We run robotics classes for apprentices, who build an arm in our workshop and then program it.
We need a 3D-printed six-axis robot arm with a gripper and its own control box.

1. Volume: 30 a year, built in small batches by our own workshop.
2. We must be able to reprint any printed piece on our desktop printers (bed 250 x 210 mm, height 210 mm).
3. Payload: 750 g at the tool face, in any pose. We want the same 750 g held in the gripper.
4. Reach: at least 380 mm from the shoulder axis to the tool face.
5. Travel: one full turn at the base, the forearm and the tool; at least 80° each way at the shoulder, elbow and wrist.
6. Speed without load: base 60°/s, shoulder and elbow 30°/s, forearm, wrist and tool 90°/s.
7. The gripper takes blocks from 5 to 45 mm wide, and its jaws stay parallel.
8. Mounting: our bench boards have six M6 threads on a 175 mm circle. Wood screws may go in anywhere else. Base and controls together stay within 250 x 400 mm of bench.
9. Storage: the arm stands upright with its gripper under a shelf at 850 mm. One apprentice carries it, so all of it weighs no more than 8 kg.
10. Supply: our 12 V DC, 15 A bench supplies. Each arm draws no more than 86 W.
11. After switch-on every axis finds its zero without anyone measuring.
12. Cables run inside the arm, where trainees can't catch them.
13. Dry classrooms at 15 to 30 °C. The arm may hold a pose under power for a whole lesson.

# The design

**What the load asks of each joint**

The worst case is the arm stretched out level. I estimate 1.1 kg for the upper arm, 0.7 for the elbow, 1.1 for forearm and wrist and 0.15 for the gripper. Links of 160 and 195 mm and a tool face 67 mm beyond the wrist give 422 mm of reach.

- Shoulder: the payload alone is 0.75 x 9.81 x 0.422 = 3.1 N m. With the links it is about 9 N m.
- Elbow: about 4 N m.
- Wrist bend: 0.75 x 9.81 x 0.067 + 0.17 (own weight) = 0.66 N m. With the load at the closed fingertips, 192 mm out, it is 1.58 N m.
- Forearm roll: the same 0.66 N m, when the hand is bent square to the side.

**Where the motors sit**

| Choice | Taken | Rejected, and why |
|---|---|---|
| Shoulder | two geared steppers, 2 x 1.21 x 78/13 = 14.5 N m | one gives 7.3 N m, under the 9 needed |
| Elbow | geared stepper in the turret, belt 20 to 120 teeth, 7.26 N m | the 0.42 kg motor at the elbow adds 0.66 N m to the shoulder and fills the elbow |
| Forearm roll | 11 to 38 teeth, 0.216 x 38/11 = 0.75 N m | 2:1 gives 0.43 N m, under 0.66 |
| Wrist | two motors share bend and roll through bevels, belts 16 to 80 teeth, 2.16 N m | one motor for the bend gives 1.08 N m and fails with the load in the jaws |

On a level bench the base needs torque mainly to accelerate. Its stepper gives 0.39 x 65/13 = 1.95 N m. With about 0.3 kg m² it reaches 60°/s in 0.3 x 1.05 / 1.95 = 0.16 s.

**Shoulder gears inside the arm**

The upper arm is two hollow plates with 130 mm lobes, 130 mm apart outside. Each lower lobe holds an arc of 266° of an inner gear (module 1.5, 78 teeth to the full circle), so the pinions lie inside the outline. Each mesh carries 4.5 / 0.0585 = 77 N over 11.5 mm of face.

A plate is 290 mm long and the bed is 250 mm. Each is therefore printed in two pieces, which meet on an arc under the upper lobe. They lap under the screws of the waist bridge, and a key locks them.

**The elbow belt and the gearbox**

The belt pulls 12 mm in front of the gearbox's face, which would load its bearings with an overhung moment. I carry the shaft's far end in an MR128ZZ, held in the cup of a steel stub. The same stub is the shoulder's pivot pin on that side. The belt runs at 43.2 mm and the support's middle lies at 50.25 mm. If the gearbox's front bearing lies near 28 mm, it takes about a third of the pull. A printed pivot holds the stub from below, clear of the belt.

**Two large bearings with cables through them**

The turret turns on one 16014ZZ (70 x 110 x 13), whose printed journal leaves a 40 mm bore for the harness. The forearm runs on 36 loose 6 mm balls between printed tracks, round a column with a 20 mm bore. The track's flanks stand at 45°, so they print without support. The outer race is split at the balls with a 0.4 mm gap, and its screws take up the play.

**Gripper**

A standard servo turns one toothed arm, which drives its partner. Arms and idler links are both 35 mm long, so the jaws stay parallel from 0.5 to 55 mm. At the servo's continuous 0.3 N m each jaw presses 0.3 / (2 x 0.035) = 4.3 N when nearly shut, and 6.7 N on a 45 mm block, where the arms stand at 50°. With friction of 0.3 that holds 0.25 to 0.4 kg. Strips of 1 mm rubber line the jaws as a reserve for smooth parts, on which bare PLA may grip less.

**Heat decides the plastics**

Each small stepper can take 2 x 0.4 A x 12 V = 9.6 W while it holds. Five 40 mm fans move air past the motors.

| Pieces | Material | Process, and what it asks |
|---|---|---|
| Base, turret bottom, shoulder pivot, upper arm, elbow pulley and hub, races, forearm, wrist gears, gripper, box, harness tunnel | PLA | filament printing; side slots for nuts, reamed holes for shafts |
| Turret body and top, belt pivot, elbow housing | PETG | filament printing; they lie close round warm motors |
| Motor holders and pinions | ABS | filament printing; they touch motors or their shafts |
| Base gear, sensor discs and ring | PLA, painted black | printing; their walls must block light |
| Elbow, wrist and shoulder shafts, 5 mm | hardened shaft steel | ground rod, cut and chamfered |
| Stub (8 mm pin, 44 mm flange) and 8 mm tool shaft | steel C45 | turned, drilled; soft enough to tap the tool shaft |
| Driver board | FR4 | two-layer board |

At 30 arms a year nothing justifies a mould. Bought parts include the motors, servo, bearings, belts, aluminium pulleys, fans, switches and an Arduino Mega 2560 for the controls.

**Harness, homing and supply**

The harness rises through the base bearing, follows one side plate and passes through the forearm's column. It is tied in the base, in the turret, at the waist and in the elbow. Shoulder and elbow so keep a loop each, which rolls beside the hub. Between base and control box about 30 mm of harness would lie open, so a printed tunnel covers it. It is screwed to the box and ends 1 to 2.5 mm short of the base.

Four optical forks and a wrist microswitch give home. Each fork's wall is an arc, so the controller knows on which side home lies.

The steppers draw up to 5.6 A, the fans 0.7 A, and the 5 V supply and the controller together about 0.9 A: 7.2 A, or 86 W. A 10 A fuse and a latching button cut every drive.

**Building and opening it**

1. Bolt the lower base down, then fit its motor, the large bearing and the turret.
2. Fit the cable side of the arm, then the elbow, then the belt side's upper lobe.
3. Lay and clamp the elbow belt while both pulleys are open, then close the belt side and tension the belt.
4. Build the wrist between its motor holders, tension its belts, and slide the shell over.
5. Add the gripper. Screw the harness tunnel to the box, then the box to the bench, and wire it.

A 99 mm cover opens the elbow pulley later. The forearm shell takes longer: the gripper, the tool flange, both wrist caps and four screws come off first, and the leads of its fan and servo socket have no plug inside, so they must be drawn back or cut.

**Check against the brief**

| Need | Verdict |
|---|---|
| 30 a year | not shown yet: printed, turned and bought parts need no moulds, but 30 x 3.5 = 105 kg of filament a year has to be worked out in printer hours |
| Reprinting | met: widest piece 200 mm, tallest under 160 mm |
| 750 g at the tool face | to be tested: every motor holds it by calculation, but the elbow belt runs above its usual pull, and the forearm roll uses 0.66 of 0.75 N m before losses |
| 750 g in the gripper | missed: friction holds 0.25 to 0.4 kg, so heavier parts need a shape the jaws close round; with the hand bent sideways the forearm roll holds 0.3 to 0.4 kg; it takes a servo that holds 0.75 x 9.81 / 0.6 x 0.07 = 0.86 N m, a 5 V supply to match, and for the roll a geared stepper, whose room, speed and load on the printed teeth have to be worked out |
| Reach 380 mm | met: 422 mm |
| Travel | met by the joints: ±180° three times, shoulder and wrist ±90°, elbow ±97°; to be tested for the harness, which twists at the full turns of base and forearm, and for the reach of the servo's lead |
| Speeds | to be tested; with one axis moving at a time, the fastest motors turn 155 rpm, and their torque at that speed has to be compared with the arm's own weight |
| Blocks of 5 to 45 mm, parallel jaws | met: 0.5 to 55 mm |
| Mounting and bench area | met: six M6 on 175 mm; 200 x 343 mm |
| 850 mm shelf | met in height: 749 mm with the jaws shut; until the brakes are in, only friction and the motors' detent keep it upright without current |
| 8 kg | to be tested: 6.5 kg by estimate, which leaves 1.5 kg for the brakes, a wider turret and the geared roll motor |
| 12 V, 86 W | to be tested: 7.2 A by calculation, which takes up the whole 86 W, so the current of the base motor, which has torque to spare, must be set lower |
| Finds zero | missed at the tool's roll, which is set by eye; met at the four axes with forks, unless base or forearm was left right at the end of its full turn, where its wall ends too; to be tested at the wrist, whose switch closes only near straight, so the controller searches both ways; the tool needs a Hall switch, as a fork finds no room behind its flange, with its wire in the servo's lead; all three full turns need stops just past their ends, where a wrong search turns back, each with a loose piece between its lugs, as two fixed ones meet too early |
| Cables inside | missed for the servo's lead, which hangs in a bight behind the forearm; met for the rest, with the printed tunnel between base and control box; a question to the buyer: may the servo's lead stay outside, as inside it needs a new wrist? |
| A lesson under power at 30 °C | to be tested, above all the PLA forearm shell round two motors, the PETG turret body that carries three, and the creep of loaded PLA teeth; the temperatures have to be worked out first, and PLA that comes near 55 °C, or PETG near 75 °C, must give way to ABS |

Weak spots, all still open:

- The elbow belt pulls 4 / 0.0382 = 105 N at full stretch, above the roughly 90 N usual for a 6 mm belt, and with the load at the fingertips (4 + 0.75 x 9.81 x 0.125) / 0.0382 = 129 N. It is a wearing part. As the forearm falls if it breaks, it must be 10 mm wide: 90 x 10/6 = 150 N. That takes a longer gearbox shaft and a wider belt side.
- There are no brakes, so the arm must be parked upright before it is switched off. A power cut drops it on hands below, so the shoulder and elbow motors need brakes that close without current, and a wider turret, which they now fill from side to side. What the brakes and the servo draw must be saved at the other drives, whose torque then has to be checked again.
- There are no encoders, so lost steps go unnoticed until the next homing. The buyer must say whether lessons allow that; if not, the motors need encoders.
- The power button is no emergency stop. One must be added that cuts the drives and so closes the brakes. It has to come with them, as on its own it would drop the arm.
- The harness has no plugs along its way, so changing one lead means opening the arm. If the buyer's workshop can't spare that time, plugs must go in at the joints.

**The arm still drops when the power fails**

The model below doesn't have the changes still named above. Brakes, emergency stop and wider belt hold up its release; the others must follow before it meets the brief.

design.py (build123d, millimetres) builds the pieces and their assembly, and ends with product, the parts list, where each made piece names the folder of its shop programs. Its other words: bodies: what moves as one, the first standing still; joins: how the copies of a body hold; joints: a tree, each at 0 in the pose drawn; loops: pins that close a linkage; couples: gears, screws, belts and cables; followers: pushed along until they touch; cables: drawn only; order: each copy with the way it comes from, and how far; show: about six seconds of the product at work; stands: false if it is held, hung or bolted down; mounted: what a wall, door or bench holds; yearly: how many are made in a year; spec: the ratings, loads, sizes and flows of such a product; drives: what moves each axis; tools: tool points with their payload. Part 1 of 4:

FILE: design.py
"""Six-axis printed teaching arm with a servo gripper and its control box."""

import math
from collections import namedtuple

from build123d import *


# ---- Axes. Each link is drawn upright: Z along it, Y along the bending axes. Heights count from the mounting face.
SHOULDER_Z, UPPER_ARM, FOREARM, TOOL_FACE = 202, 160, 195, 67.15
SHOULDER_POSE, ELBOW_POSE, WRIST_POSE, GRIP_POSE = 52, -95.5, -48, 60
SHOULDER_SWING, ELBOW_SWING, WRIST_SWING = 90, 97, 90
GRIP_SHUT, GRIP_OPEN = 7.5, 65

# ---- Printed fits
PUSH_FIT, RUN_FIT, PRESS_FIT, LEAD_IN, BACKLASH, LAYER = 0.2, 0.3, 0.06, 0.4, 0.3, 0.3
SEAT_LEAD = 0.6  # chamfer of the large seats
CLAMP_GAP = 0.25  # so that the clamps of the large bearing bear on its rings first
REAMED_FIT = 0.03  # holes that grip a shaft or pin are reamed after printing
M3_HOLE, M3_SINK, NUT_FLATS, NUT_DEPTH, TIP_ROOM = 3.4, 6.2, 5.8, 2.7, 0.8
NUT_GRIP, NUT_GRIP_DEPTH = 5.46, 1.5  # the end of each pocket grips its nut until the screw comes
PIN_HOLE = 3.1  # for a screw that serves as a cross pin

# ---- Bought parts
NEMA, NEMA_HOLES, NEMA_PILOT, NEMA_CORNER = 42.3, 31, 22, 4  # NEMA 17 face
LONG_MOTOR, SHORT_MOTOR, MOTOR_SHAFT = 40, 34, 20
GEARBOX_D, GEARBOX_L, GEARBOX_FLANGE, GEARBOX_SHAFT = 36, 22, 5, 21
SOCKET_W, SOCKET_OUT, SOCKET_L = 12, 5, 8  # JST PH socket on each motor
SHAFT_D, SHAFT_FLAT, SHAFT_CHAMFER = 5, 2, 0.4
THICK_D, THICK_FLAT, FLAT_START = 8, 3, 2  # the gearboxes' shafts; the stub and the tool shaft are as thick
SMALL_OD, SMALL_W, SMALL_LIP = 16, 5, 14  # 625ZZ, and 688ZZ on the thick shafts
FLANGED_OD, FLANGED_W, FLANGED_RIM, WASHER_T = 10, 4, 0.8, 1  # MF105ZZ
SUPPORT_OD, SUPPORT_W, SUPPORT_LAND, SUPPORT_LIP = 12, 3.5, 9.2, 11  # MR128ZZ
BIG_ID, BIG_OD, BIG_W = 70, 110, 13  # 16014ZZ
FAN, FAN_T, FAN_HOLES, FAN_BORE, FAN_SEAT = 40, 10, 32, 38, 7  # 40 x 40 x 10 fan
BOX_FAN, BOX_FAN_T, BOX_FAN_HOLES, BOX_FAN_SEAT = 80, 15, 71.5, 4  # 80 x 80 x 15 fan
FORK_W, FORK_H, FORK_GAP, FORK_HOLES, FORK_FOOT = 12, 11, 3.1, 15, 2  # slotted optical switch
FORK_L, FORK_SOCKET, FORK_REACH = 22, 5, 5.5
FLAG_T = 1.5  # the wall that runs through it is an arc: its edge is home, and the fork tells on which side home lies
BELT_PITCH, BELT_W, BELT_T, BELT_LINE = 2, 6, 0.6, 0.254  # GT2
PULLEY_L, PULLEY_D, PULLEY_HUB, PULLEY_BELT, PULLEY_SCREW, WRIST_HUB_D = 16, 16, 7, 11.2, 3.5, 20
SMALL_TEETH, ELBOW_TEETH = 20, 120
MOTOR_TEETH, WRIST_TEETH, MOTOR_PULLEY_D, WRIST_PULLEY_D = 16, 80, 14, 55
STRAP_W, STRAP_T, EYE_D, EYE_L, THICK_BUNDLE, THIN_BUNDLE = 2.5, 1, 4, 9, 18, 10.5  # cable ties, their eyes, and the harness under them

# ---- Printed gears
MODULE, PINION_TEETH, PINION_SHIFT = 1.5, 13, 0.3
BASE_TEETH, SHOULDER_TEETH = 65, 78
ROLL_MODULE, ROLL_TEETH, COLUMN_TEETH = 1, 11, 38  # the most that fits round the harness and inside the race
SIDE_TEETH, PLATE_TEETH, BEVEL_FACE = 24, 36, 9
PINION_FACE, PINION_HUB, PINION_SCREW, PINION_D, ROLL_PINION_D = 12, 7.5, 3.8, 23.4, 19.5
SHOULDER_HUB, SHOULDER_SCREW = 9, 4.5  # the shoulder's pinions take the whole flat of their shafts
BASE_CENTRES = MODULE * (BASE_TEETH - PINION_TEETH) / 2
SHOULDER_CENTRES = MODULE * (SHOULDER_TEETH - PINION_TEETH) / 2
ROLL_CENTRES = ROLL_MODULE * (COLUMN_TEETH + ROLL_TEETH) / 2

# ---- Base
FLANGE_R, FLANGE_T, FLARE_R, COLUMN_R = 100, 4, 35, 75
BASE_SPLIT, BASE_TOP = 64, 99.5
FOOT_R, FOOT_SEAT, FOOT_HOLE, FOOT_SINK, FOOT_BOLT = 87.5, 5, 6.6, 12, 12  # six M6 on PCD 175
BASE_BORE_R, BASE_FLOOR, TIE_R, TIE_SEAT = 70, 3, 67.5, 92
BASE_TURN = -15  # the motor, fan and fork lie on this line
BASE_MOTOR_Z, HOLDER_T = 43.5, 3
HOLDER_POSTS = [(x, y) for x in (39, -44) for y in (-28, 28)]
BASE_FAN_X, VENT_PITCH, VENT_D, VENT_Z, VENT_ROWS = -54, 5.5, 2.8, 27, (6, 5)
PILOT_R, PILOT_H, TIE_POST, HOLDER_POST, FAN_POCKET, FAN_WINDOW = (71, 73), 2, 8.6, 10, 46, 34
TIE_ANGLES, UPPER_BORE_R, UPPER_CONE_Z = range(45, 360, 90), 64, 70
HOLDER_R, HOLDER_W, HOLDER_WAY, HOLDER_WAY_X = 62, 68, (40, 32), -4
PORT_Z, PORT_D, GROMMET_BORE = 42, 28, 24
BEARING_Z, SEAT_R, LAND_R, CLAMP_R, CLAMP_HOLES_R, CLAMP_HEEL_R = 83.5, 51.5, 39.5, 71.5, 60, 67
BEARING_TOP = BEARING_Z + BIG_W
RING_GEAR_Z, RING_GEAR_TOP, BASE_FLAG_R, JOURNAL_BORE_R, JOURNAL_HOLES_R = 55, 67.5, 61.75, 20, 28.5
GEAR_RIM_R, GEAR_SHOULDER, FLAG_TOP, SPIGOT_R = 55, (50, 80), 62, 23
BASE_FORK_Z = RING_GEAR_Z - FORK_REACH

# ---- Turret
LIP_Z, RING_Z, RING_TOP, RING_EDGE = 101, 105, 135, 5
RING_SCREW_Z, RING_SCREW_ANGLES = 113.5, (65, 115, -115, -65)
WINDOW_W, WINDOW_Z = 26, (110, 129)
DOME_R, FLAT_Y, DOME_WALL, DOME_EDGE = 64.5, 34, 3, 8
DECK_Z, SPIGOT_TOP, SPIGOT_BORE_R = 127, 119, 62.5
CROWN_D, CROWN_PITCH, CROWN_ROWS = 2.4, (8, 10), (7, 3)  # vent holes in the dome
BLOCK_Y, BLOCK_X, BLOCK_TOP, BLOCK_STEP_Z, BLOCK_NECK_X = FLAT_Y - DOME_WALL, 47.5, 228, (184, 198), 34
TWIN_X = 22  # the two shoulder motors lie this far to each side
TWIN_Z = SHOULDER_Z - math.sqrt(SHOULDER_CENTRES**2 - TWIN_X**2)
RING_FAN_Y, RISER_X, RISER = 10, 54.5, (24, 12)
PLENUM_X, PLENUM_Z, SIDE_WINDOW_TOP, SIDE_WINDOW_L, PILLAR_VENT = 25, (129, 141.5), 168, 30, (20, -8)  # the air passes round the motors
VENT_W, TURRET_VENTS = 10, (42, (32, 61), (119, 148))  # radius and angles of the arcs by which it leaves behind the lobes
PIVOT_HOLES, PIVOT_FLANGE, HUB_FLANGE_T, HUB_D, HUB_END = (28, 12), (66, 34, 5), 5, 22, 51
PIVOT_WALL_Z, PIVOT_WALL_X, STUB_Y = (-26, -11), 21, 48.5  # the belt side's pivot reaches past the pulley from below, and the stub is screwed to it
STUB_FLANGE_D, STUB_FLANGE_T, STUB_HOLES = 44, 3, [(-8, -15.5), (8, -15.5)]
STUB_BOSS_R, STUB_FILLET, STUB_TAPER, STUB_RELIEF = 7.5, 0.6, 2, 1  # the nuts of the cap swing round the boss, and the gearbox's shaft ends inside it
NOSE_R, NOSE_FOOT_R, THICK_NOSE_R = 4, 6, 5.3  # a hub bears on the inner ring only
DISC_T, DISC_FLAG_R, DISC_HOLES_R, DISC_EDGE = 2, 25, 14.5, 49.5
DISC_ARC, DISC_HOLE_ANGLES, SHOULDER_HOME, ELBOW_HOME = 120, (135, 315), 300, 45  # walls and forks lie on the side that the harness never sweeps
SHOULDER_WAY, ELBOW_WAY, WAY_D = (44, 170), (34, 190), 14  # radius and angle of the harness's holes: beside the hubs, so that each loop rolls to one side only

# ---- Upper arm
LOBE_R, WAIST, PLATE_IN, PLATE_OUT, OUTER_EDGE, INNER_EDGE = 65, 38.5, 35, 65, 5, 3
WAIST_R = ((UPPER_ARM / 2) ** 2 + WAIST**2 - LOBE_R**2) / (2 * (LOBE_R - WAIST))
BRIDGE_X, BRIDGE_HOLES_Z, BRIDGE_Z = 28.5, (74, 87), (65.5, 98.5)
SEAM_R, SEAM_END_Z = 74, 96  # each side plate is printed in two pieces that meet on this arc about the elbow, which ends square to the edges
LAP_Y, LAP_Z, KEY_Z, KEY_H, KEY_TAPER = 50, 68, (78.5, 82.5), 3, 0.25  # they lap under the bridge's screws, and a key locks them
CAP_D, CAP_T, CAP_HOLES, CAP_EAR = 18.5, 4, 11, 1.2
CAP_L = 2 * CAP_HOLES + M3_SINK
SERVICE_D, SERVICE_T, SERVICE_HOLES_R = 99, 5, 44
SERVICE_BORE, SERVICE_ROOM, SERVICE_LAND = 78, 93, 12
COVER_R, COVER_BORE_R, COVER_Y, COVER_T, COVER_HOLES_R = 58, 41, 37, 2.5, 52.5
THREE = (90, 210, 330)
PLATE_FLOOR, TEETH_Y, TEETH_ARC, HUB_ROOM_R, LOW_ROOM_R, TOP_ROOM_R, CHANNEL_X = 55, 42.5, 133, 60.8, 54, 56, 24.5
CHANNEL_FLARE, COVER_BOSS, BRIDGE_TONGUE, BRIDGE_POCKET, BRIDGE_ROOF = [(CHANNEL_X, 92), (33.5, 120)], 9, 2.5, (42, 60), 5
ARM_WAY_Y, CHANNEL_MOUTH = -49, [(CHANNEL_X, 60), (33, 41)]  # the harness's loops roll in this plane, and the cable side's channel opens toward the shoulder's
FORK_WAYS = [[(5, 95), (5, 106), (21, 106), (21, 24), (30, 4)], [(-7, 95), (-7, 112), (31, 136), (34, 152)]]  # the forks' leads are glued into grooves, under the loops
GROOVE_W, GROOVE_DEPTH, FORK_LEAD_OUT = 2.4, 2.5, 6
PIVOT_Y = PLATE_OUT - CAP_T - SMALL_W
PINION_Y, ELBOW_DRIVE_Y = BLOCK_Y + FLAT_START, BLOCK_Y + 1
ELBOW_BELT_Y = ELBOW_DRIVE_Y + PULLEY_BELT
ROLLER_X, ROLLER_Z, ROLLER_D, ROLLER_W, ROLLER_PIN, ROLLER_SEAT = 16, 44, 12, 8, 4, 8
TENSIONER_Y, TENSIONER_W, DOVETAIL_W, TENSIONER_SCREW = 57.5, 10, 13, 20
YOKE_NOSE, YOKE_THROAT, YOKE_BACK, YOKE_TRAVEL, ROLLER_PIN_L = -4.5, 7, 11, 8, 20
ROLLER_BEARING_W, SLEEVE_BORE, SLEEVE_D, SLEEVE_L = 3, 4.1, 5, 6  # MF84ZZ; a sleeve in the yoke's cheek backs its inner ring and carries the pin's end
SLEEVE_Z = TENSIONER_Y - ELBOW_BELT_Y + ROLLER_BEARING_W / 2
YOKE_H = SLEEVE_Z + SLEEVE_L
ANCHOR_W, ANCHOR_L, ANCHOR_MOUTH, ANCHOR_TEETH = 1.5, 20, 3, 8  # the slot that grips both ends of the elbow belt
PULLEY_TOP, BELT_CLAMP, BELT_CLAMP_Z, BELT_CLAMP_T, BELT_CLAMP_HOLES = 49.5, (26, 15), 27.5, 3, 16  # and the plate that shuts it
ELBOW_SHAFT, WRIST_SHAFT, SHOULDER_SHAFT, STUB_SHAFT, TOOL_SHAFT = 128, 102, 32, 13.5, 34

# ---- Elbow housing
ARM_R, COLLAR_Z, COLLAR_TOP, CHEEK_EDGE = 55, 66, 87, 10
HOUSING_BORE_R, CHEEK_Y, ROOM_Y, ROLL_MOTOR_Z = 51, 22, 30, 42
CLAMP_HOLES = [(x, y) for x in (-16, 24) for y in (-25.5, 25.5)]
CLAMP_WAY, CLAMP_WAY_X = (20, 22), -6
ELBOW_FAN_AT, FAN_DECK_T = (23, 0, -13), 3  # a fan under the roll motor
ELBOW_INLETS, FLUE, OUTLET, OUTLET_AT = (33, (222, 243), (297, 318)), ((0, 40), (-25, 25), (5, 32)), (12, 22, 4), (31, 21)  # its air comes and goes behind the lobes
PULLEY_HOLES_R = 22
RACE_Z, BALL_Z, BALL_R, BALLS, BALL_D = 74, 80.5, 35.5, 36, 6
RACE_HOLES_R, RACE_GAP = 44.5, 0.4  # the outer race is split at the balls, and its screws take up the play
COLUMN_FOOT, COLUMN_GEAR_TOP, COLUMN_BORE, COLUMN_NECK_R, COLUMN_HOLES_R = 54, 66, 20, 19.8, 24
ROLL_FLAG_R, ROLL_FLAG_Z = 28.5, 66
ROLL_FORK_Z = ROLL_FLAG_Z - FORK_REACH

# ---- Forearm and wrist
FLOOR_Z, SHELL_Z, SHELL_SCREW_Z, SHELL_SCREW_ANGLES = 88, 91, 98.5, (-45, -114, 135, 32)
SLOT_W, NECK_D, WRIST_CAP_Y, PLUG_Z = 26, 30, 54.5, 157
FAN_Z, FAN_FRAME, FAN_OUT, FAN_FLARE = 120.5, 51, 64, 12
SHELL_BORE_R, FLOOR_TOP, LUG_TOP = 51.5, 95, 103
WRIST_CENTRES, WRIST_MOTOR_X, WRIST_MOTOR_Y, WRIST_HOLDER_T, WRIST_PULLEY_Y = 74.2, 21.5, 21, 4, 24.7  # 250 mm belts
BELT_SLACK, BELT_TIGHT = 1, 2  # each wrist motor slides so far up and down
LUG, SLOT_CORNER, PLUG_W, PLUG_T = (12, 10), 10, 8, 2.8
PLUG_OUT = 14
TROUGH, TROUGH_ANGLE, TROUGH_Z = (62, 13, 3), 20, 84  # room under the wrist motors for their plugs
WRIST_MOTOR_Z = FOREARM - math.sqrt(WRIST_CENTRES**2 - WRIST_MOTOR_X**2)
HOLDER_FEET, HOLDER_FOOT_T, HOLDER_FOOT_X, HOLDER_FOOT_R = [(27, -28.5), (-27, -28.5)], 6, (-33, 33), 43
PEGS, PEG_D, PEG_H, PEG_SLOT = [(-13, -34), (13, -34)], 5, 2.5, 1.2  # they locate each holder on the floor, one in a slot and one in a hole
WEB_X, HEAD_X, HEAD_Y, HEAD_Z, SWITCH_PAD = (-7, -1), (-7, 15), -31.5, (146, 166), ((16, 30), -26, 141)
POST = [(2, 150), (20, 150), (20, HEAD_Z[1]), (HEAD_X[0], HEAD_Z[1])]  # it passes through the belt's loop, under the large pulley
UPRIGHT_Y, UPRIGHT_R, WING_W, WING_Y, WING_H = (-42, CAP_T - WRIST_CAP_Y), 11.5, 33, -47.5, 6  # and carries the bearing of the wrist shaft
SWITCH_AT, SWITCH_HOLES, SWITCH_HOLE_D = (23, -24.9, 151), 6.5, 2.1  # Omron D2F-L3, whose holes pass 2 mm screws
CAM_H, CAM_L, CAM_W = 4.1, 18, 4  # presses its lever by 2.7
CARRIER_R, CARRIER_BORE_R, CARRIER_W = 48, 43, SLOT_W - 1
SPOKE_T, CARRIER_HUB, BEVEL_HUB_R, PLATE_WEB_R, PLATE_BACK_Z, PLATE_NOSE_R = 8, (22, 12), 10.5, 16, 22.5, 6.3
SIDE_BEARING_Y, TOOL_BEARINGS_Z, TOOL_SHAFT_Z, PLATE_SCREW_Z = CARRIER_W / 2 + WASHER_T, (44, 50), 32, 38
FLANGED_Y = WRIST_PULLEY_Y + PULLEY_L + FLANGED_RIM - FLANGED_W
SPACER_L = WRIST_CAP_Y - CAP_T - SMALL_W - FLANGED_Y - FLANGED_W
TOOL_D, TOOL_BACK, TOOL_RIM, TOOL_SCREW_Z, TOOL_SCREW_ANGLE = 52, 56, 70.5, 62, -120
TOOL_PILOT, TOOL_HOLES_R = 42, 17  # three M3 on PCD 34

# ---- Gripper: X forward from the wrist centre, Z across its plates
BACK_X, BLOCK_END, TAB_END, GRIP_W = 76, 85, 88, 23.5
TIE_X, TIE_PITCH = 80.5, 14
GEAR_X, GEAR_Y, GRIP_TEETH, LINK_X, LINK_Y, LINK_L, LINK_W = 98, 12, 16, 115, 5, 35, 7
GRIP_SECTOR, GRIP_SECTOR_START = 6, 2.5  # each arm keeps so many whole teeth, from so many pitches off its bar
DECK, CLEVIS, ARMS, TAB_TOP, RIB_Z = (-9, -5), (4, 16.5), (8, 13.5), 19, -12
DECK_Y, DECK_X, CLEVIS_X, NOSE_Y, LINK_EYE = (-31, 27), (110, 123), (106, 120), 9, 8.4
FINGER_T, FINGER_TIP, JAW_Y, JAW_T, FINGER_ROUND = 15, 175, 26, 2.5, 4.5
PAD_L, PAD_T = 32, 1  # rubber strips that line the jaws
SERVO_L, SERVO_W, SERVO_AXIS, SERVO_HOLES, SERVO_FOOT = 40.5, 20, 10, (48.5, 10), -39.5  # standard servo
HORN_L, HORN_W, HORN_TOP = 16, 6, 10

# ---- Control box, behind the base
BOX_W, BOX_Y, BOX_H, BOX_WALL, BOX_CORNER, LID_T = 150, (105, 240), 91, 3, 8, 4  # narrow enough to stand behind the column
BOX_MID, BOX_POST, CORNER_POST, STANDOFF, LID_LIP = sum(BOX_Y) / 2, 7, 11, 7, 2
BOX_FEET = (124, 85)  # four screws hold it to the bench, so that nothing pulls on the harness
TUNNEL_BORE, TUNNEL_WALL, TUNNEL_HOLES, TUNNEL_EARS = 36, 2, 52, (62, 10, 3)  # it covers the harness between the base and the box
GRILLE_Z, GRILLE_H, GRILLE_PITCH, GRILLE_SLOTS, GRILLE_W = 46, 55, 6.4, 11, 3
BUTTONS, BUTTON_D, BUTTON_L = [(-30, 68), (-5, 68)], 16, 22
JACK_AT, JACK_BODY, JACK_FLANGE, JACK_T, JACK_L, JACK_HOLES, JACK_PITCH = (-42, 45), (16, 8.2), (34, 16), 3, 13, 25, 7.2  # XT60E-M
MEGA_AT, MEGA_HOLES = (-26.7, 230.5, 8), [(13.97, 2.54), (66.04, 35.56), (66.04, 7.62), (90.17, 50.8)]  # Arduino Mega 2560
PCB_T, BOARD, BOARD_AT, BOARD_HOLES = 1.6, (110, 106), (0, 166.5, 20.6), [(x, y) for x in (-51, 51) for y in (-48.5, 0, 48.5)]
MOTOR_PLUGS = [(x, y) for x in (-17, 17) for y in (-19, -3, 13, 29)]  # JST XH
SMALL_PLUGS = [(x, y) for x in (-6, 6) for y in range(-22, 21, 7)]  # JST PH, the servo's XH
PLUG_H, TERMINAL_MOUTH = 5.5, 4.5
THREE_CORE_PLUGS = SMALL_PLUGS[:5]  # four forks and the servo
SWITCH_PLUGS, PH_PITCH = SMALL_PLUGS[5:7], 2  # the wrist switch and the reset button: two wires, on the second and third of three pins
TERMINALS, TERMINAL_PITCH = [(-16, 46.5), (-3, 46.5)], 5.08  # supply and power button
MOTOR_LEAD, THIN_LEAD, SUPPLY_WIRE, WIRE, LEAD_PITCH, LEAD_BEND = 2.4, 2, 2.2, 1.1, 2.6, 4  # the bend is in diameters

X, Y, Z = Vector(1, 0, 0), Vector(0, 1, 0), Vector(0, 0, 1)
CUT, KEEP = Mode.SUBTRACT, Mode.INTERSECT


def polar(r, angle, z=0):
    return Vector(r * math.cos(math.radians(angle)), r * math.sin(math.radians(angle)), z)


def about_y(r, angle, y, z=0):
    """A point r from the axis along Y at height z; the angle runs from X toward Z."""
    p = polar(r, angle)
    return Vector(p.X, y, z + p.Y)


def centred(width):
    return (-width / 2, width / 2)


def grid(pitch, count):
    return [(pitch[0] * (i - (count[0] - 1) / 2), pitch[1] * (k - (count[1] - 1) / 2)) for i in range(count[0]) for k in range(count[1])]


def square(pitch):
    return [(x * pitch / 2, y * pitch / 2) for x in (-1, 1) for y in (-1, 1)]


def facing(origin, z_dir, x_dir=None):
    """The place of a part whose Z points along z_dir."""
    z_dir = Vector(z_dir)
    return Plane(origin, x_dir or (X if abs(z_dir.X) < 1e-6 else Z), z_dir).location


def spot(place, *p):
    return (place * Pos(*p)).position


def aim(place, way):
    return spot(place, way) - place.position


def pulley_r(teeth):
    return teeth * BELT_PITCH / math.tau - BELT_LINE


def pinion_turn(wheel_turn, teeth, toward, inner, own=PINION_TEETH):
    """How far a pinion that lies in the direction toward is turned to mesh with its wheel."""
    rolled = (wheel_turn - toward) * teeth / own
    return toward + rolled if inner else toward + 180 + 180 / own - rolled


# ---- Where the links stand
FIXED = Location()
BENCH = Pos(0, 0, FOOT_BOLT - FOOT_SEAT)  # the mounting face; the hold-down bolts reach through it, down to z = 0
ARM = BENCH * Pos(0, 0, SHOULDER_Z) * Rot(0, SHOULDER_POSE, 0)
ELBOW = ARM * Pos(0, 0, UPPER_ARM) * Rot(0, ELBOW_POSE, 0)
WRIST = ELBOW * Pos(0, 0, FOREARM) * Rot(0, WRIST_POSE, 0)
GRIPPER = WRIST * facing((0, 0, 0), X, Z)
SIDES = (-1, 1)  # the cable side and the belt side

# ---- Where the units lie in their links
INNER = Rot(0, 0, BASE_TURN)
BASE_MOTOR = INNER * Pos(BASE_CENTRES, 0, BASE_MOTOR_Z) * Rot(0, 0, 180)
BASE_PINION = Pos(spot(BASE_MOTOR, 0, 0, HOLDER_T + 0.5)) * Rot(0, 0, pinion_turn(0, BASE_TEETH, BASE_TURN, True))
BASE_FORK = INNER * Pos(-BASE_FLAG_R, 0, BASE_FORK_Z)
BASE_FAN = INNER * facing((BASE_FAN_X - FAN_T, 0, BASE_FLOOR / 2 + FAN / 2), X, Y)
TWIN_MOTORS = [facing((-s * TWIN_X, s * BLOCK_Y, TWIN_Z), s * Y, -s * X) for s in SIDES]
TWIN_ANGLE = -math.degrees(math.acos(TWIN_X / SHOULDER_CENTRES))
TWIN_PINIONS = [m * Pos(0, 0, PINION_Y - BLOCK_Y) * Rot(0, 0, pinion_turn(270 + s * SHOULDER_POSE, SHOULDER_TEETH, TWIN_ANGLE, True)) for s, m in zip(SIDES, TWIN_MOTORS)]
ELBOW_MOTOR = facing((0, BLOCK_Y, SHOULDER_Z), Y, Z)
ELBOW_DRIVE = facing((0, ELBOW_DRIVE_Y, SHOULDER_Z), Y, Z)
STUB = facing((0, STUB_Y, SHOULDER_Z), Y, -X)
RING_FANS = [facing((-s * TWIN_X, -s * RING_FAN_Y, DECK_Z), -Z) for s in SIDES]
SHOULDER_HUB_FACE = facing((0, -FLAT_Y - HUB_FLANGE_T, SHOULDER_Z), -Y, X)
SHOULDER_DISC = SHOULDER_HUB_FACE * Rot(0, 0, SHOULDER_HOME - DISC_ARC)
ELBOW_DISC = facing((0, -FLAT_Y - HUB_FLANGE_T, 0), -Y, X) * Rot(0, 0, ELBOW_HOME)
DISC_HOLES = [Pos(polar(DISC_HOLES_R, a)) for a in DISC_HOLE_ANGLES]
ARM_FORKS = [facing(about_y(DISC_FLAG_R, a, -PLATE_FLOOR, z), Y, about_y(s, a, 0)) for s, a, z in zip(SIDES, (SHOULDER_HOME, ELBOW_HOME), (0, UPPER_ARM))]
ARM_CAPS = [facing((0, s * (PLATE_OUT - CAP_T), z), s * Y) for s in SIDES for z in (0, UPPER_ARM)]
ARM_BEARINGS = [cap * Pos(0, 0, -SMALL_W) for cap in ARM_CAPS]
COVERS = [facing((0, s * (COVER_Y + COVER_T), UPPER_ARM), -s * Y, s * X) for s in SIDES]
TENSIONERS = [facing((s * ROLLER_X, TENSIONER_Y, ROLLER_Z), -Y, s * X) for s in SIDES]
ROLLERS = [t * Pos(0, 0, TENSIONER_Y - ELBOW_BELT_Y - ROLLER_W / 2) for t in TENSIONERS]
ROLL_MOTOR = Pos(ROLL_CENTRES, 0, ROLL_MOTOR_Z) * Rot(0, 0, 180)
ROLL_PINION = Pos(ROLL_CENTRES, 0, ROLL_MOTOR_Z + HOLDER_T + 0.5) * Rot(0, 0, pinion_turn(0, COLUMN_TEETH, 0, False, ROLL_TEETH))
ROLL_FORK = Pos(-ROLL_FLAG_R, 0, ROLL_FORK_Z)
ELBOW_FAN = Pos(ELBOW_FAN_AT)
WRIST_HOLDERS = [Rot(0, 0, 0), Rot(0, 0, 180)]
WRIST_MOTORS = [h * facing((WRIST_MOTOR_X, -WRIST_MOTOR_Y, WRIST_MOTOR_Z), -Y, -Z) for h in WRIST_HOLDERS]
WRIST_DRIVES = [m * Pos(0, 0, WRIST_PULLEY_Y - WRIST_MOTOR_Y) * Rot(0, 0, 90) for m in WRIST_MOTORS]
WRIST_CAPS = [facing((0, s * (WRIST_CAP_Y - CAP_T), FOREARM), s * Y) for s in SIDES]
FOREARM_FAN = facing((0, FAN_OUT - FAN_T, FAN_Z), Y)
SWITCH = Pos(SWITCH_AT)
BEVELS = [facing((0, 0, 0), s * Y, Z) for s in SIDES]
SERVO = Pos(GEAR_X, -GEAR_Y, 0)
GRIP_ARMS = [Pos(GEAR_X, s * GEAR_Y, 0) * Rot(0, 0, s * GRIP_POSE) for s in SIDES]
GRIP_LINKS = [Pos(LINK_X, s * LINK_Y, 0) * Rot(0, 0, s * GRIP_POSE) for s in SIDES]
FINGERS = [Pos(spot(arm, LINK_L, 0, sum(ARMS) / 2)) * Rot(90 - 90 * s, 0, 0) for s, arm in zip(SIDES, GRIP_ARMS)]
BOX_FANS = [facing((s * (BOX_W / 2 - BOX_WALL), BOX_MID, GRILLE_Z), -s * X, Y) for s in SIDES]
JACK = facing((JACK_AT[0], BOX_Y[1], JACK_AT[1]), Y)
MEGA = Pos(MEGA_AT) * Rot(0, 0, -90)
PORTS = [facing((0, BASE_BORE_R - 2, PORT_Z), Y), facing((0, BOX_Y[0], PORT_Z), Y)]
TUNNEL = facing((0, BOX_Y[0], PORT_Z), -Y)
BASE_WAY_Z, HOUSING_WAY_X = 30, -16  # the harness is tied down before each joint that twists it; X points to the eye
BASE_STRAP, TURRET_STRAP, HOUSING_STRAP = facing((0, 24, BASE_WAY_Z), Y, -Z), Pos(-RISER_X, 0, 176), facing((HOUSING_WAY_X, 0, 18.5), Z, Y)
ARM_STRAP = facing((0, ARM_WAY_Y, UPPER_ARM / 2), Z, -Y)  # at the waist, so that the shoulder and the elbow each keep their own loop

LINKS = {
    "base": BENCH, "turret": BENCH, "upper arm": ARM, "elbow housing": ELBOW, "forearm": ELBOW, "wrist": WRIST, "hand": WRIST,
    "base pinion": BENCH * BASE_PINION, "shoulder pinion 1": BENCH * TWIN_PINIONS[0], "shoulder pinion 2": BENCH * TWIN_PINIONS[1], "elbow drive": BENCH * ELBOW_DRIVE,
    "roller 1": ARM * ROLLERS[0], "roller 2": ARM * ROLLERS[1], "roll pinion": ELBOW * ROLL_PINION,
    "wrist drive 1": ELBOW * WRIST_DRIVES[0], "wrist drive 2": ELBOW * WRIST_DRIVES[1], "side bevel 1": WRIST * BEVELS[0], "side bevel 2": WRIST * BEVELS[1],
    "gripper arm 1": GRIPPER * GRIP_ARMS[0], "gripper arm 2": GRIPPER * GRIP_ARMS[1], "gripper link 1": GRIPPER * GRIP_LINKS[0], "gripper link 2": GRIPPER * GRIP_LINKS[1],
    "finger 1": GRIPPER, "finger 2": GRIPPER,
}

# ---- Screws and nuts. One table cuts their holes and nut pockets and puts them in. Set screws take a thread lock that is safe on plastics.
SCREWS = {  # name: standard, diameter, length
    "Cap screw M6x12": ("ISO4762", 6, FOOT_BOLT),
    **{f"Cap screw M3x{n}": ("ISO4762", 3, n) for n in (6, 8, 10, 12, 16, 20, 25, 30, 35, 40)},
    **{f"Flat screw M3x{n}": ("ISO10642", 3, n) for n in (10, 16)},
    **{f"Pan screw M3x{n}": ("ISO7045", 3, n) for n in (10, 40)},
    **{f"Set screw M3x{n}": ("ISO4026", 3, n) for n in (5, 8, TENSIONER_SCREW)},
    **{f"Tapping screw {d}x{n}": ("TAPPING", d, n) for d, n in ((2.9, 9.5), (2.9, 13), (2, 12))},
}
Bolt = namedtuple("Bolt", "group body frame screw place sink nut pocket slot lock")
BOLTS = []


def bolts(group, body, screw, places, sink=0, nut=None, pocket=0, slot=0, lock=False, frame=None):
    """Screws with their heads on places, Z toward the head. sink: the counterbore above; nut: how far below the head its nut lies;
    the nut goes in along the screw through a pocket that is so deep, or along the place's X through a slot that is so long."""
    BOLTS.extend(Bolt(group, body, frame or LINKS[body], screw, p, sink, nut, pocket, slot, lock) for p in places)


def on(place, points, z=0, turn=0):
    return [place * Pos(x, y, z) * Rot(0, 0, turn) for x, y in points]


def fan_screws(group, body, place, corners):
    bolts(group, body, "Tapping screw 2.9x13", on(place, [square(FAN_HOLES)[k] for k in corners], FAN_SEAT))


def fork_screws(group, body, place):
    bolts(group, body, "Tapping screw 2.9x9.5", on(place, [(0, s * FORK_HOLES / 2) for s in SIDES], FORK_FOOT))


def cap_screws(group, body, screw, cap, pocket):
    bolts(group, body, screw, on(cap, [(s * CAP_HOLES, 0) for s in SIDES], CAP_EAR, 90), nut=CAP_EAR + SMALL_W, pocket=pocket)


def radial(r, angle, z, x_dir=Z):
    return facing(polar(r, angle, z), polar(1, angle), x_dir)


def upright(r, angle, z, turn=0):
    return Pos(polar(r, angle, z)) * Rot(0, 0, angle + turn)


bolts("foot", "base", "Cap screw M6x12", [upright(FOOT_R, a, FOOT_SEAT) for a in range(0, 360, 60)])
bolts("base motor", "base", "Cap screw M3x6", on(BASE_MOTOR, square(NEMA_HOLES), HOLDER_T))
bolts("base holder", "base", "Cap screw M3x12", [INNER * Pos(x, y, BASE_MOTOR_Z + HOLDER_T) * Rot(0, 0, 180 * (x > 0)) for x, y in HOLDER_POSTS], nut=7, slot=8)
fork_screws("base fork", "base", BASE_FORK)
bolts("base tie", "base", "Cap screw M3x40", [upright(TIE_R, a + BASE_TURN, TIE_SEAT, 180) for a in TIE_ANGLES], sink=10, nut=35, slot=6)
bolts("bearing clamp", "base", "Flat screw M3x16", [upright(CLAMP_HOLES_R, a + 15, BASE_TOP, 180) for a in range(0, 360, 60)], nut=12, slot=6)
bolts("journal", "turret", "Cap screw M3x25", [upright(JOURNAL_HOLES_R, a, RING_Z, 180) for a in range(30, 360, 60)], nut=21, slot=9)
bolts("ring", "turret", "Cap screw M3x10", [radial(COLUMN_R - 3, a, RING_SCREW_Z) for a in RING_SCREW_ANGLES], sink=4, nut=5, slot=7)
for k, place in enumerate([*TWIN_MOTORS, ELBOW_MOTOR], 1):
    bolts(f"geared motor {k}", "turret", "Cap screw M3x25", on(place, square(NEMA_HOLES), -1.5), sink=6)
fan_screws("ring fans", "turret", RING_FANS[0], (0, 3))
fan_screws("ring fans", "turret", RING_FANS[1], (0, 3))
for group, screw, s in (("pivot", "Cap screw M3x16", -1), ("belt pivot", "Flat screw M3x16", 1)):
    bolts(group, "turret", screw, [facing((x * PIVOT_HOLES[0], s * (FLAT_Y + HUB_FLANGE_T), SHOULDER_Z + z * PIVOT_HOLES[1]), s * Y, x * X) for x in SIDES for z in SIDES], nut=12, slot=24)
bolts("stub", "turret", "Flat screw M3x10", on(STUB, STUB_HOLES, STUB_FLANGE_T, 90), nut=6.5, slot=5)
bolts("shoulder disc", "turret", "Cap screw M3x8", [SHOULDER_DISC * p * Pos(0, 0, DISC_T) for p in DISC_HOLES], nut=4.4, pocket=2.6)
for k, place in enumerate(ARM_CAPS, 1):
    cap_screws(f"cap {k}", "upper arm", "Cap screw M3x10", place, 3)
for group, place in zip(("shoulder fork", "elbow fork"), ARM_FORKS):
    fork_screws(group, "upper arm", place)
for k, s in enumerate(SIDES, 1):
    bolts(f"bridge {k}", "upper arm", "Pan screw M3x40", [facing((x * BRIDGE_X, s * (PLATE_OUT - 2.4), z), s * Y, x * Z) for x, z in zip(SIDES, BRIDGE_HOLES_Z)], sink=3, nut=35, slot=16)
    bolts(f"cover {k}", "upper arm", "Flat screw M3x10", [facing(about_y(COVER_HOLES_R, a, s * COVER_Y, UPPER_ARM), -s * Y, about_y(-1, a, 0)) for a in THREE], nut=6, slot=6)
bolts("service cover", "upper arm", "Cap screw M3x8", [facing(about_y(SERVICE_HOLES_R, a, PLATE_OUT - 3, UPPER_ARM), Y, about_y(1, a + 90, 0)) for a in THREE], sink=4, nut=4.5, pocket=3)
bolts("tensioners", "upper arm", "Set screw M3x20", [facing((s * (ROLLER_X + YOKE_BACK + TENSIONER_SCREW), ELBOW_BELT_Y, ROLLER_Z), s * X, -Y) for s in SIDES], sink=4, nut=6, slot=9)  # set from outside
bolts("elbow pulley", "elbow housing", "Cap screw M3x25", [facing(about_y(PULLEY_HOLES_R, a, CHEEK_Y + 24), Y) for a in (0, 110, 180)], sink=10, nut=21, pocket=4)
bolts("belt clamp", "elbow housing", "Flat screw M3x16", [facing((s * BELT_CLAMP_HOLES / 2, PULLEY_TOP + BELT_CLAMP_T, BELT_CLAMP_Z), Y) for s in SIDES], nut=12.5, pocket=7)
bolts("elbow hub", "elbow housing", "Cap screw M3x20", [ELBOW_DISC * p * Pos(0, 0, DISC_T) for p in DISC_HOLES], nut=16, pocket=4)
bolts("roll motor", "elbow housing", "Cap screw M3x6", on(ROLL_MOTOR, square(NEMA_HOLES), HOLDER_T))
bolts("roll clamp", "elbow housing", "Cap screw M3x10", [Pos(x, y, ROLL_MOTOR_Z + HOLDER_T) * Rot(0, 0, math.copysign(90, -y)) for x, y in CLAMP_HOLES], nut=6, slot=5)
fork_screws("roll fork", "elbow housing", ROLL_FORK)
fan_screws("elbow fan", "elbow housing", ELBOW_FAN, (0, 3))
bolts("race", "elbow housing", "Cap screw M3x16", [Pos(polar(RACE_HOLES_R, a, COLLAR_TOP - 3)) * Rot(0, 0, math.copysign(90, -a)) for a in (-120, 120, -60, 60)], sink=4, nut=12.6, slot=11)
bolts("race clamp", "elbow housing", "Cap screw M3x10", [upright(RACE_HOLES_R, a, COLLAR_TOP - 3, 90) for a in (0, 180)], sink=4, nut=7, pocket=4)
bolts("sensor ring", "forearm", "Flat screw M3x10", [facing(polar(COLUMN_HOLES_R, a, RACE_Z - DISC_T), -Z) for a in (95, 275)], nut=6, pocket=11)
bolts("floor", "forearm", "Cap screw M3x16", [upright(COLUMN_HOLES_R, a, FLOOR_TOP - 3, 180) for a in range(50, 360, 90)], sink=4, nut=12, slot=15)
bolts("shell", "forearm", "Cap screw M3x8", [radial(ARM_R - 2, a, SHELL_SCREW_Z) for a in SHELL_SCREW_ANGLES], sink=3, nut=5, slot=6)
for k, (holder, motor, cap) in enumerate(zip(WRIST_HOLDERS, WRIST_MOTORS, WRIST_CAPS), 1):
    bolts(f"wrist holder {k}", "forearm", "Cap screw M3x12", on(holder, HOLDER_FEET, FLOOR_TOP + HOLDER_FOOT_T), nut=9, pocket=5)
    bolts(f"wrist motor {k}", "forearm", "Cap screw M3x8", on(motor, square(NEMA_HOLES)[:2], WRIST_HOLDER_T))
    bolts(f"wrist belt {k}", "forearm", "Cap screw M3x8", on(motor, square(NEMA_HOLES)[2:], WRIST_HOLDER_T))  # the lower two lock the motor once its belt is tight
    cap_screws(f"wrist cap {k}", "forearm", "Pan screw M3x10", cap, 5)
fan_screws("forearm fan", "forearm", FOREARM_FAN, range(4))
bolts("switch", "forearm", "Tapping screw 2x12", on(SWITCH, [(s * SWITCH_HOLES / 2, 1.5) for s in SIDES], 5.8))
bolts("carrier", "wrist", "Set screw M3x8", [radial(SHAFT_D / 2 + 8, 0, 0, -Y)], sink=40, nut=3.6, slot=14)
bolts("gear plate", "hand", "Cap screw M3x16", [radial(16 - THICK_D, TOOL_SCREW_ANGLE, PLATE_SCREW_Z)], sink=9)  # these two pass through the tool shaft, which is tapped
bolts("tool flange", "hand", "Cap screw M3x30", [radial(30 - THICK_D, TOOL_SCREW_ANGLE, TOOL_SCREW_Z)], sink=5)
bolts("tool", "hand", "Flat screw M3x16", [facing((BACK_X, p.Y, p.X), X, Z) for p in (polar(TOOL_HOLES_R, a) for a in (60, 180, 300))], nut=13, pocket=8, frame=GRIPPER)
bolts("clevis", "hand", "Cap screw M3x40", [Pos(TIE_X, k * TIE_PITCH, TAB_TOP) for k in (-1, 0, 1)], nut=TAB_TOP - RIB_Z, frame=GRIPPER)
bolts("link pins", "hand", "Cap screw M3x35", [Pos(LINK_X, s * LINK_Y, CLEVIS[1]) for s in SIDES], nut=CLEVIS[1] - DECK[0], lock=True, frame=GRIPPER)
bolts("arm pin", "hand", "Cap screw M3x20", [Pos(GEAR_X, GEAR_Y, CLEVIS[1])], nut=CLEVIS[1] - CLEVIS[0], lock=True, frame=GRIPPER)
SERVO_MID = SERVO_L / 2 - SERVO_AXIS

SERVO_EARS = [(x * SERVO_HOLES[1] / 2, SERVO_MID + y * SERVO_HOLES[0] / 2) for x in SIDES for y in SIDES]
bolts("servo", "hand", "Cap screw M3x12", on(SERVO, SERVO_EARS, DECK[1], 0), nut=DECK[1] - DECK[0] + 2.5, frame=GRIPPER)
bolts("horn", "gripper arm 1", "Cap screw M3x10", [Pos(0, 0, ARMS[1])])
for k in (0, 1):
    pins = [Pos(spot(p[k], LINK_L, 0, (sum(ARMS) + FINGER_T) / 2)) for p in (GRIP_ARMS, GRIP_LINKS)]
    bolts(f"finger {k + 1}", f"finger {k + 1}", "Cap screw M3x20", pins, nut=FINGER_T, lock=True)
for body in ("base pinion", "roll pinion"):
    bolts(body, body, "Set screw M3x8", [radial(SHAFT_FLAT + 8, 0, PINION_SCREW, -Z)], sink=3, nut=3.8, slot=5)
for body in ("shoulder pinion 1", "shoulder pinion 2"):
    bolts(body, body, "Set screw M3x8", [radial(THICK_FLAT + 8, 0, SHOULDER_SCREW, -Z)], sink=3, nut=2.8, slot=5)
for body, flat in (("elbow drive", THICK_FLAT), ("wrist drive 1", SHAFT_FLAT), ("wrist drive 2", SHAFT_FLAT)):
    bolts(body, body, "Set screw M3x5", [radial(flat + 5, 0, PULLEY_SCREW)])
for body in ("side bevel 1", "side bevel 2"):
    bolts(body, body, "Set screw M3x8", [radial(FLANGED_OD / 2 + 8, 0, WRIST_PULLEY_Y + PULLEY_SCREW)])
for k, place in enumerate(BOX_FANS, 1):
    bolts(f"box fan {k}", "base", "Cap screw M3x10", on(place * Rot(180, 0, 0), square(BOX_FAN_HOLES), BOX_WALL), nut=BOX_WALL + BOX_FAN_SEAT)
bolts("jack", "base", "Cap screw M3x10", on(JACK, [(s * JACK_HOLES / 2, 0) for s in SIDES], JACK_T), nut=JACK_T + BOX_WALL)
bolts("box feet", "base", "Tapping screw 2.9x9.5", on(Pos(0, BOX_MID), grid(BOX_FEET, (2, 2)), BOX_WALL))
bolts("tunnel", "base", "Cap screw M3x10", on(TUNNEL, [(s * TUNNEL_HOLES / 2, 0) for s in SIDES], TUNNEL_EARS[2]), nut=TUNNEL_EARS[2] + BOX_WALL)
bolts("controller", "base", "Tapping screw 2.9x9.5", on(MEGA, MEGA_HOLES, PCB_T))
bolts("board", "base", "Tapping screw 2.9x9.5", on(Pos(BOARD_AT), BOARD_HOLES, PCB_T))
BOX_CORNERS = [(x * (BOX_W / 2 - BOX_POST), BOX_MID + y * ((BOX_Y[1] - BOX_Y[0]) / 2 - BOX_POST)) for x in SIDES for y in SIDES]
bolts("lid", "base", "Flat screw M3x16", [Pos(x, y, BOX_H + LID_T) * Rot(0, 0, 180 * (x > 0)) for x, y in BOX_CORNERS], nut=10, slot=7)


# ---- Features that many pieces share. Each works on the part that is being built.
def block(x, y, z, mode=Mode.ADD, at=FIXED):
    with Locations(at * Pos(min(x), min(y), min(z))):
        Box(abs(x[1] - x[0]), abs(y[1] - y[0]), abs(z[1] - z[0]), align=Align.MIN, mode=mode)


def rod(d, z, places=(FIXED,), mode=Mode.ADD):
    with Locations(*[p * Pos(0, 0, sum(z) / 2) for p in places]):
        Cylinder(d / 2, abs(z[1] - z[0]), mode=mode)


def turned(profile, mode=Mode.ADD, at=FIXED, arc=360):
    """Revolves the corners (r, z) or (r, z, fillet) about the Z axis of at."""
    with BuildSketch(Plane(at * Plane.XZ.location)) as section:
        Polygon(*[p[:2] for p in profile], align=None)
        for r, z, radius in (p for p in profile if len(p) == 3):
            fillet(section.vertices().sort_by_distance((r, z, 0))[0], radius)
    revolve(section.sketch, Axis(at.position, aim(at, Z)), arc, mode=mode)


def raised(sketch, z, mode=Mode.ADD, at=FIXED):
    """Extrudes a sketch, drawn on XY, between two heights of at."""
    extrude(at * Pos(0, 0, min(z)) * sketch, abs(z[1] - z[0]), dir=aim(at, Z), mode=mode)


def across(sketch, y, mode=Mode.ADD):
    """Extrudes a side view (X, Z) between two values of Y."""
    raised(sketch, (-y[0], -y[1]), mode, Plane.XZ.location)


def along_y(x, z):
    return facing((x, 0, z), Y)


def bridged(roof, span):
    """A slot and a square, each one layer deep, over which the printer closes a roof round a screw's hole."""
    r = M3_HOLE / 2 + 0.05
    block((-r, r), (-span / 2, span / 2), (0, LAYER), CUT, roof)
    block((-r, r), (-r, r), (LAYER, 2 * LAYER), CUT, roof)


def bolt_holes(*groups, at=FIXED, up=None, hole=M3_HOLE):
    """Clearance holes, counterbores, countersinks, pilot holes and nut pockets of these groups of screws. up: the way the piece is printed."""
    for group in groups:
        these = [b for b in BOLTS if b.group == group]
        b, places = these[0], [at * b.place for b in these]
        standard, d, length = SCREWS[b.screw]
        if standard == "TAPPING":
            rod(round(0.8 * d, 1), (-length - TIP_ROOM, 0), places, CUT)
            continue
        rod(hole, (-length - (0 if standard == "ISO4026" else TIP_ROOM), b.sink), places, CUT)
        if b.sink and standard != "ISO4026":
            rod(M3_SINK, (0, b.sink), places, CUT)
        if standard == "ISO10642":
            with Locations(*places):
                Cone(1.5, 3.36, 1.86, align=(Align.CENTER, Align.CENTER, Align.MAX), mode=CUT)
        if b.pocket or b.slot:
            with BuildSketch(*[Plane(p * Pos(0, 0, -b.nut)) for p in places]) as seats:
                RegularPolygon(NUT_GRIP / 2, 6, major_radius=False)
                if b.slot:
                    with Locations((NUT_GRIP_DEPTH, 0)):
                        Rectangle(b.slot - NUT_GRIP_DEPTH, NUT_FLATS, align=(Align.MIN, Align.CENTER))
            extrude(seats.sketch, -NUT_DEPTH, mode=CUT)
        if b.pocket:
            with BuildSketch(*[Plane(p * Pos(0, 0, -b.nut - NUT_GRIP_DEPTH)) for p in places]) as ways:
                RegularPolygon(NUT_FLATS / 2, 6, major_radius=False)
            extrude(ways.sketch, NUT_GRIP_DEPTH - b.pocket, mode=CUT)
        for p in places if up else ():
            heads_up, heads_down = aim(p, Z).dot(up) > 0.9, aim(p, Z).dot(up) < -0.9
            if heads_up and (b.pocket or b.slot):
                bridged(p * Pos(0, 0, -b.nut), NUT_GRIP)
            if heads_down and b.slot:
                bridged(p * Pos(0, 0, -b.nut - NUT_DEPTH) * Rot(180, 0, 0), NUT_GRIP)
            if heads_down and b.sink:
                bridged(p * Rot(180, 0, 0), M3_SINK - 1)


def bearing_seat(at, lying=False):
    """The seat of a small bearing that stands on at, open toward Z, with a lip that bears on the outer ring.
    One that is printed lying takes its grip from the steps of its layers."""
    r = (SMALL_OD + REAMED_FIT if lying else SMALL_OD - PRESS_FIT) / 2
    turned([(0, -1), (SMALL_LIP / 2, -1), (SMALL_LIP / 2, 0), (r, 0), (r, SMALL_W - LEAD_IN), (r + LEAD_IN, SMALL_W), (0, SMALL_W)], CUT, at)


def cap_recess(at):
    rod(CAP_D + 2 * PUSH_FIT, (0, CAP_T + 2), [at], CUT)
    block(centred(CAP_L + 2 * PUSH_FIT), centred(M3_SINK + 2 * PUSH_FIT), (0, CAP_T + 2), CUT, at)


def cap_seat(at):
    """The recess of a pivot cap, with the bearing seat under it."""
    cap_recess(at)
    bearing_seat(at * Pos(0, 0, -SMALL_W))


def shaft_bore(z, d, flat):
    """A bore with a flat toward X, for a motor's shaft."""
    with BuildSketch() as bore:
        Circle((d + PUSH_FIT) / 2)
        with Locations((flat + PUSH_FIT / 2, 0)):
            Rectangle(2, d, align=(Align.MIN, Align.CENTER), mode=CUT)
    raised(bore.sketch, z, CUT)


def flag(r, z, angle, arc=180):
    """The wall that runs through a home fork; it starts at the angle."""
    turned([(r - FLAG_T / 2, z[0]), (r + FLAG_T / 2, z[0]), (r + FLAG_T / 2, z[1]), (r - FLAG_T / 2, z[1])], at=Rot(0, 0, angle), arc=arc)


def arc_vents(vents, y, z=0):
    """Curved slots about an axis along Y at height z."""
    with BuildSketch() as slots:
        for start, end in vents[1:]:
            with Locations((0, z)):
                SlotArc(Edge.make_circle(vents[0], start_angle=start, end_angle=end), VENT_W)
    across(slots.sketch, y, CUT)


def flank(module, teeth, shift, inner, outer, thicker):
    """Radius and half angle of a tooth at its foot, at the start, the middle and the end of its involute."""
    pitch, pressure = module * teeth / 2, math.radians(20)
    base, involute = pitch * math.cos(pressure), lambda a: math.tan(a) - a
    half = lambda r: math.degrees((module * (math.pi / 2 + 2 * shift * math.tan(pressure)) + thicker) / (2 * pitch) + involute(pressure) - involute(math.acos(min(base / r, 1))))
    start = max(inner, base)
    return [(r, half(r)) for r in (inner, start, (start + outer) / 2, outer)]


def gear_outline(module, teeth, shift=0.0, ring=False, turn=0.0):
    """A 20 degree involute wheel with a tooth on X; with ring, the room inside a ring gear with a gap on X."""
    pitch = module * teeth / 2
    low, high, thicker = (0.95, 1.25, BACKLASH / 2) if ring else (1.25, 1, -BACKLASH / 2)
    foot, *curve = flank(module, teeth, shift, pitch + (shift - low) * module, pitch + (shift + high) * module, thicker)
    edges, step = [], 360 / teeth
    for middle in (turn + k * step for k in range(teeth)):
        up, down = ([polar(r, middle + side * a) for r, a in (foot, *curve)] for side in SIDES)
        for points in (up, down):
            edges.append(Edge.make_three_point_arc(*points[1:]))
            if curve[0][0] > foot[0]:
                edges.append(Edge.make_line(*points[:2]))
        edges += [Edge.make_line(up[3], down[3]), Edge.make_line(down[0], polar(foot[0], middle + step - foot[1]))]
    with BuildSketch() as outline:
        add(Face(Wire(edges)))
    return outline.sketch


def bevel_point(teeth, mate, height, share=1.0):
    """(r, z) from the apex of a point so high over the pitch cone at the outer end of the teeth, or at a share of that distance."""
    cone = math.atan2(teeth, mate)
    return (share * (MODULE * teeth / 2 + height * math.cos(cone)), share * (MODULE * mate / 2 - height * math.sin(cone)))


BEVEL_TOE = 1 - BEVEL_FACE / (MODULE * math.hypot(SIDE_TEETH, PLATE_TEETH) / 2)


def bevel_teeth(teeth, mate, turn):
    """Cuts the gaps of a straight bevel gear whose apex is the origin; one gap lies at the angle turn."""
    virtual = teeth * math.hypot(teeth, mate) / mate
    pitch = MODULE * virtual / 2
    curve = flank(MODULE, virtual, 0, pitch - 1.25 * MODULE, pitch + 1.2 * MODULE, -BACKLASH / 2)
    sections = []
    for share in (0.65, 1.3):
        sides = []
        for side in SIDES:
            flat = [polar(r, side * (180 / virtual - a)) for r, a in curve]
            sides.append([Vector(r, share * p.Y, z) for p in flat for r, z in [bevel_point(teeth, mate, p.X - pitch, share)]])
        a, b = sides
        floor = [b[1], b[0], a[0], a[1]] if curve[1][0] > curve[0][0] else [b[1], a[1]]
        sections.append(Wire([Edge.make_three_point_arc(*a[1:]), Edge.make_line(a[3], b[3]), Edge.make_three_point_arc(*b[:0:-1]), *map(Edge.make_line, floor, floor[1:])]))
    with PolarLocations(0, teeth, turn):
        add(Solid.make_loft(sections, ruled=True), mode=CUT)


def belt_grooves(teeth, z, at=FIXED):
    """The round GT2 grooves of a pulley."""
    with BuildSketch() as grooves:
        with PolarLocations(pulley_r(teeth), teeth):
            SlotCenterToCenter(0.4, 1.15)
    raised(grooves.sketch, z, CUT, at)


def belt_side(wheels):
    """The face inside a line that runs counterclockwise over wheels (x, y, r); r is negative where a roller presses it in."""
    spans = []
    for (x0, y0, r0), (x1, y1, r1) in zip(wheels, wheels[1:] + wheels[:1]):
        normal = math.degrees(math.atan2(y1 - y0, x1 - x0) - math.acos((r0 - r1) / math.hypot(x1 - x0, y1 - y0)))
        spans.append((Vector(x0, y0) + polar(r0, normal), Vector(x1, y1) + polar(r1, normal)))
    with BuildSketch() as inside:
        with BuildLine():
            for (a, b), (c, _) in zip(spans, spans[1:] + spans[:1]):
                Line(a, b)
                TangentArc(b, c, tangent=b - a)
        make_face()
    return inside.sketch


def strap_loop(bundle, play=0):
    """The path of a cable tie round the harness and the bar of its eye, which lies toward X."""
    with BuildSketch() as loop:
        for thick, mode in ((STRAP_T + play, Mode.ADD), (0, CUT)):
            add(belt_side([(0, 0, bundle / 2 + thick), ((bundle + EYE_D) / 2, 0, EYE_D / 2 + thick)]), mode=mode)
    return loop.sketch


def strap_eye(at, bundle, foot):
    """A lug from the harness to the wall at foot, with a tunnel for the tie."""
    rod(EYE_D, centred(EYE_L), [at * Pos((bundle + EYE_D) / 2, 0)])
    block(((bundle + EYE_D) / 2, foot), centred(EYE_D), centred(EYE_L), at=at)
    raised(strap_loop(bundle, 0.5), centred(STRAP_W + 1), CUT, at)


# ---- Base
def make_lower_base():
    flare_top = FLANGE_T + math.sqrt(FLARE_R**2 - (COLUMN_R + FLARE_R - FLANGE_R) ** 2)
    with BuildPart() as part:
        with BuildSketch(Plane.XZ):
            with BuildLine():
                Polyline((COLUMN_R, flare_top), (COLUMN_R, BASE_SPLIT), (0, BASE_SPLIT), (0, 0), (FLANGE_R - LEAD_IN, 0), (FLANGE_R, LEAD_IN), (FLANGE_R, FLANGE_T))
                TangentArc((COLUMN_R, flare_top), (FLANGE_R, FLANGE_T), tangent=(0, -1))
            make_face()
        revolve(axis=Axis.Z)
        rod(2 * BASE_BORE_R, (BASE_FLOOR, BASE_SPLIT), mode=CUT)
        inner, outer, top = *PILOT_R, BASE_SPLIT + PILOT_H
        turned([(inner, BASE_SPLIT), (outer, BASE_SPLIT), (outer, top - LEAD_IN), (outer - LEAD_IN, top), (inner, top)])  # pilot for the upper base
        rod(TIE_POST, (BASE_FLOOR, BASE_SPLIT), [upright(TIE_R, a + BASE_TURN, 0) for a in TIE_ANGLES])
        rod(HOLDER_POST, (BASE_FLOOR, BASE_MOTOR_Z), on(INNER, HOLDER_POSTS))
        # the fan drops into a pocket behind the vent
        block((-BASE_BORE_R, BASE_FAN_X + 2.5), centred(FAN_POCKET), (BASE_FLOOR, BASE_MOTOR_Z), at=INNER)
        block(centred(FAN + 2 * RUN_FIT), (-FAN / 2, FAN), (-PUSH_FIT, FAN_T + PUSH_FIT), CUT, BASE_FAN)
        block(centred(FAN_WINDOW), (-FAN / 2, FAN), (-4, FAN_T + 5), CUT, BASE_FAN)
        rod(VENT_D, (60, FLANGE_R), [INNER * facing((0, y, VENT_Z + z), -X) for y, z in grid((VENT_PITCH, VENT_PITCH), VENT_ROWS)], CUT)
        # a flat land for the grommet of the harness
        rod(PORT_D + 8, (0, 4), PORTS[:1])
        rod(PORT_D + 8, (BOX_WALL, 20), PORTS[:1], CUT)
        rod(PORT_D, (-5, 10), PORTS[:1], CUT)
        strap_eye(BASE_STRAP, THICK_BUNDLE, BASE_WAY_Z - BASE_FLOOR)
        feet = [b.place for b in BOLTS if b.group == "foot"]
        rod(FOOT_HOLE, (-FOOT_SEAT, 0), feet, CUT)
        rod(FOOT_SINK, (0, 20), feet, CUT)
        bolt_holes("base holder", "base tie", up=Z)
    return part.part


def make_upper_base():
    seat, relief = (BIG_OD - PRESS_FIT) / 2, BEARING_TOP - CLAMP_GAP
    with BuildPart() as part:
        turned([(UPPER_BORE_R, BASE_SPLIT), (COLUMN_R - LEAD_IN, BASE_SPLIT), (COLUMN_R, BASE_SPLIT + LEAD_IN), (COLUMN_R, BASE_TOP - LEAD_IN), (COLUMN_R - LEAD_IN, BASE_TOP),
                (CLAMP_R, BASE_TOP), (CLAMP_R, BEARING_TOP), (CLAMP_HEEL_R, BEARING_TOP), (CLAMP_HEEL_R, relief), (seat + SEAT_LEAD, relief), (seat, relief - SEAT_LEAD), (seat, BEARING_Z),
                (SEAT_R, BEARING_Z), (SEAT_R, BEARING_Z - 2), (UPPER_BORE_R, UPPER_CONE_Z)])
        inner, outer, top = PILOT_R[0] - PUSH_FIT, PILOT_R[1] + PUSH_FIT, BASE_SPLIT + PILOT_H + LEAD_IN
        turned([(inner, BASE_SPLIT), (outer, BASE_SPLIT), (outer, top), (inner, top)], CUT)  # groove for the pilot
        bolt_holes("base tie", "bearing clamp", up=Z)
    return part.part


def make_bearing_clamp():
    with BuildPart() as part:
        turned([(SEAT_R, BEARING_TOP), (CLAMP_R - PUSH_FIT - LEAD_IN, BEARING_TOP), (CLAMP_R - PUSH_FIT, BEARING_TOP + LEAD_IN), (CLAMP_R - PUSH_FIT, BASE_TOP), (SEAT_R, BASE_TOP)])
        bolt_holes("bearing clamp")
    return part.part
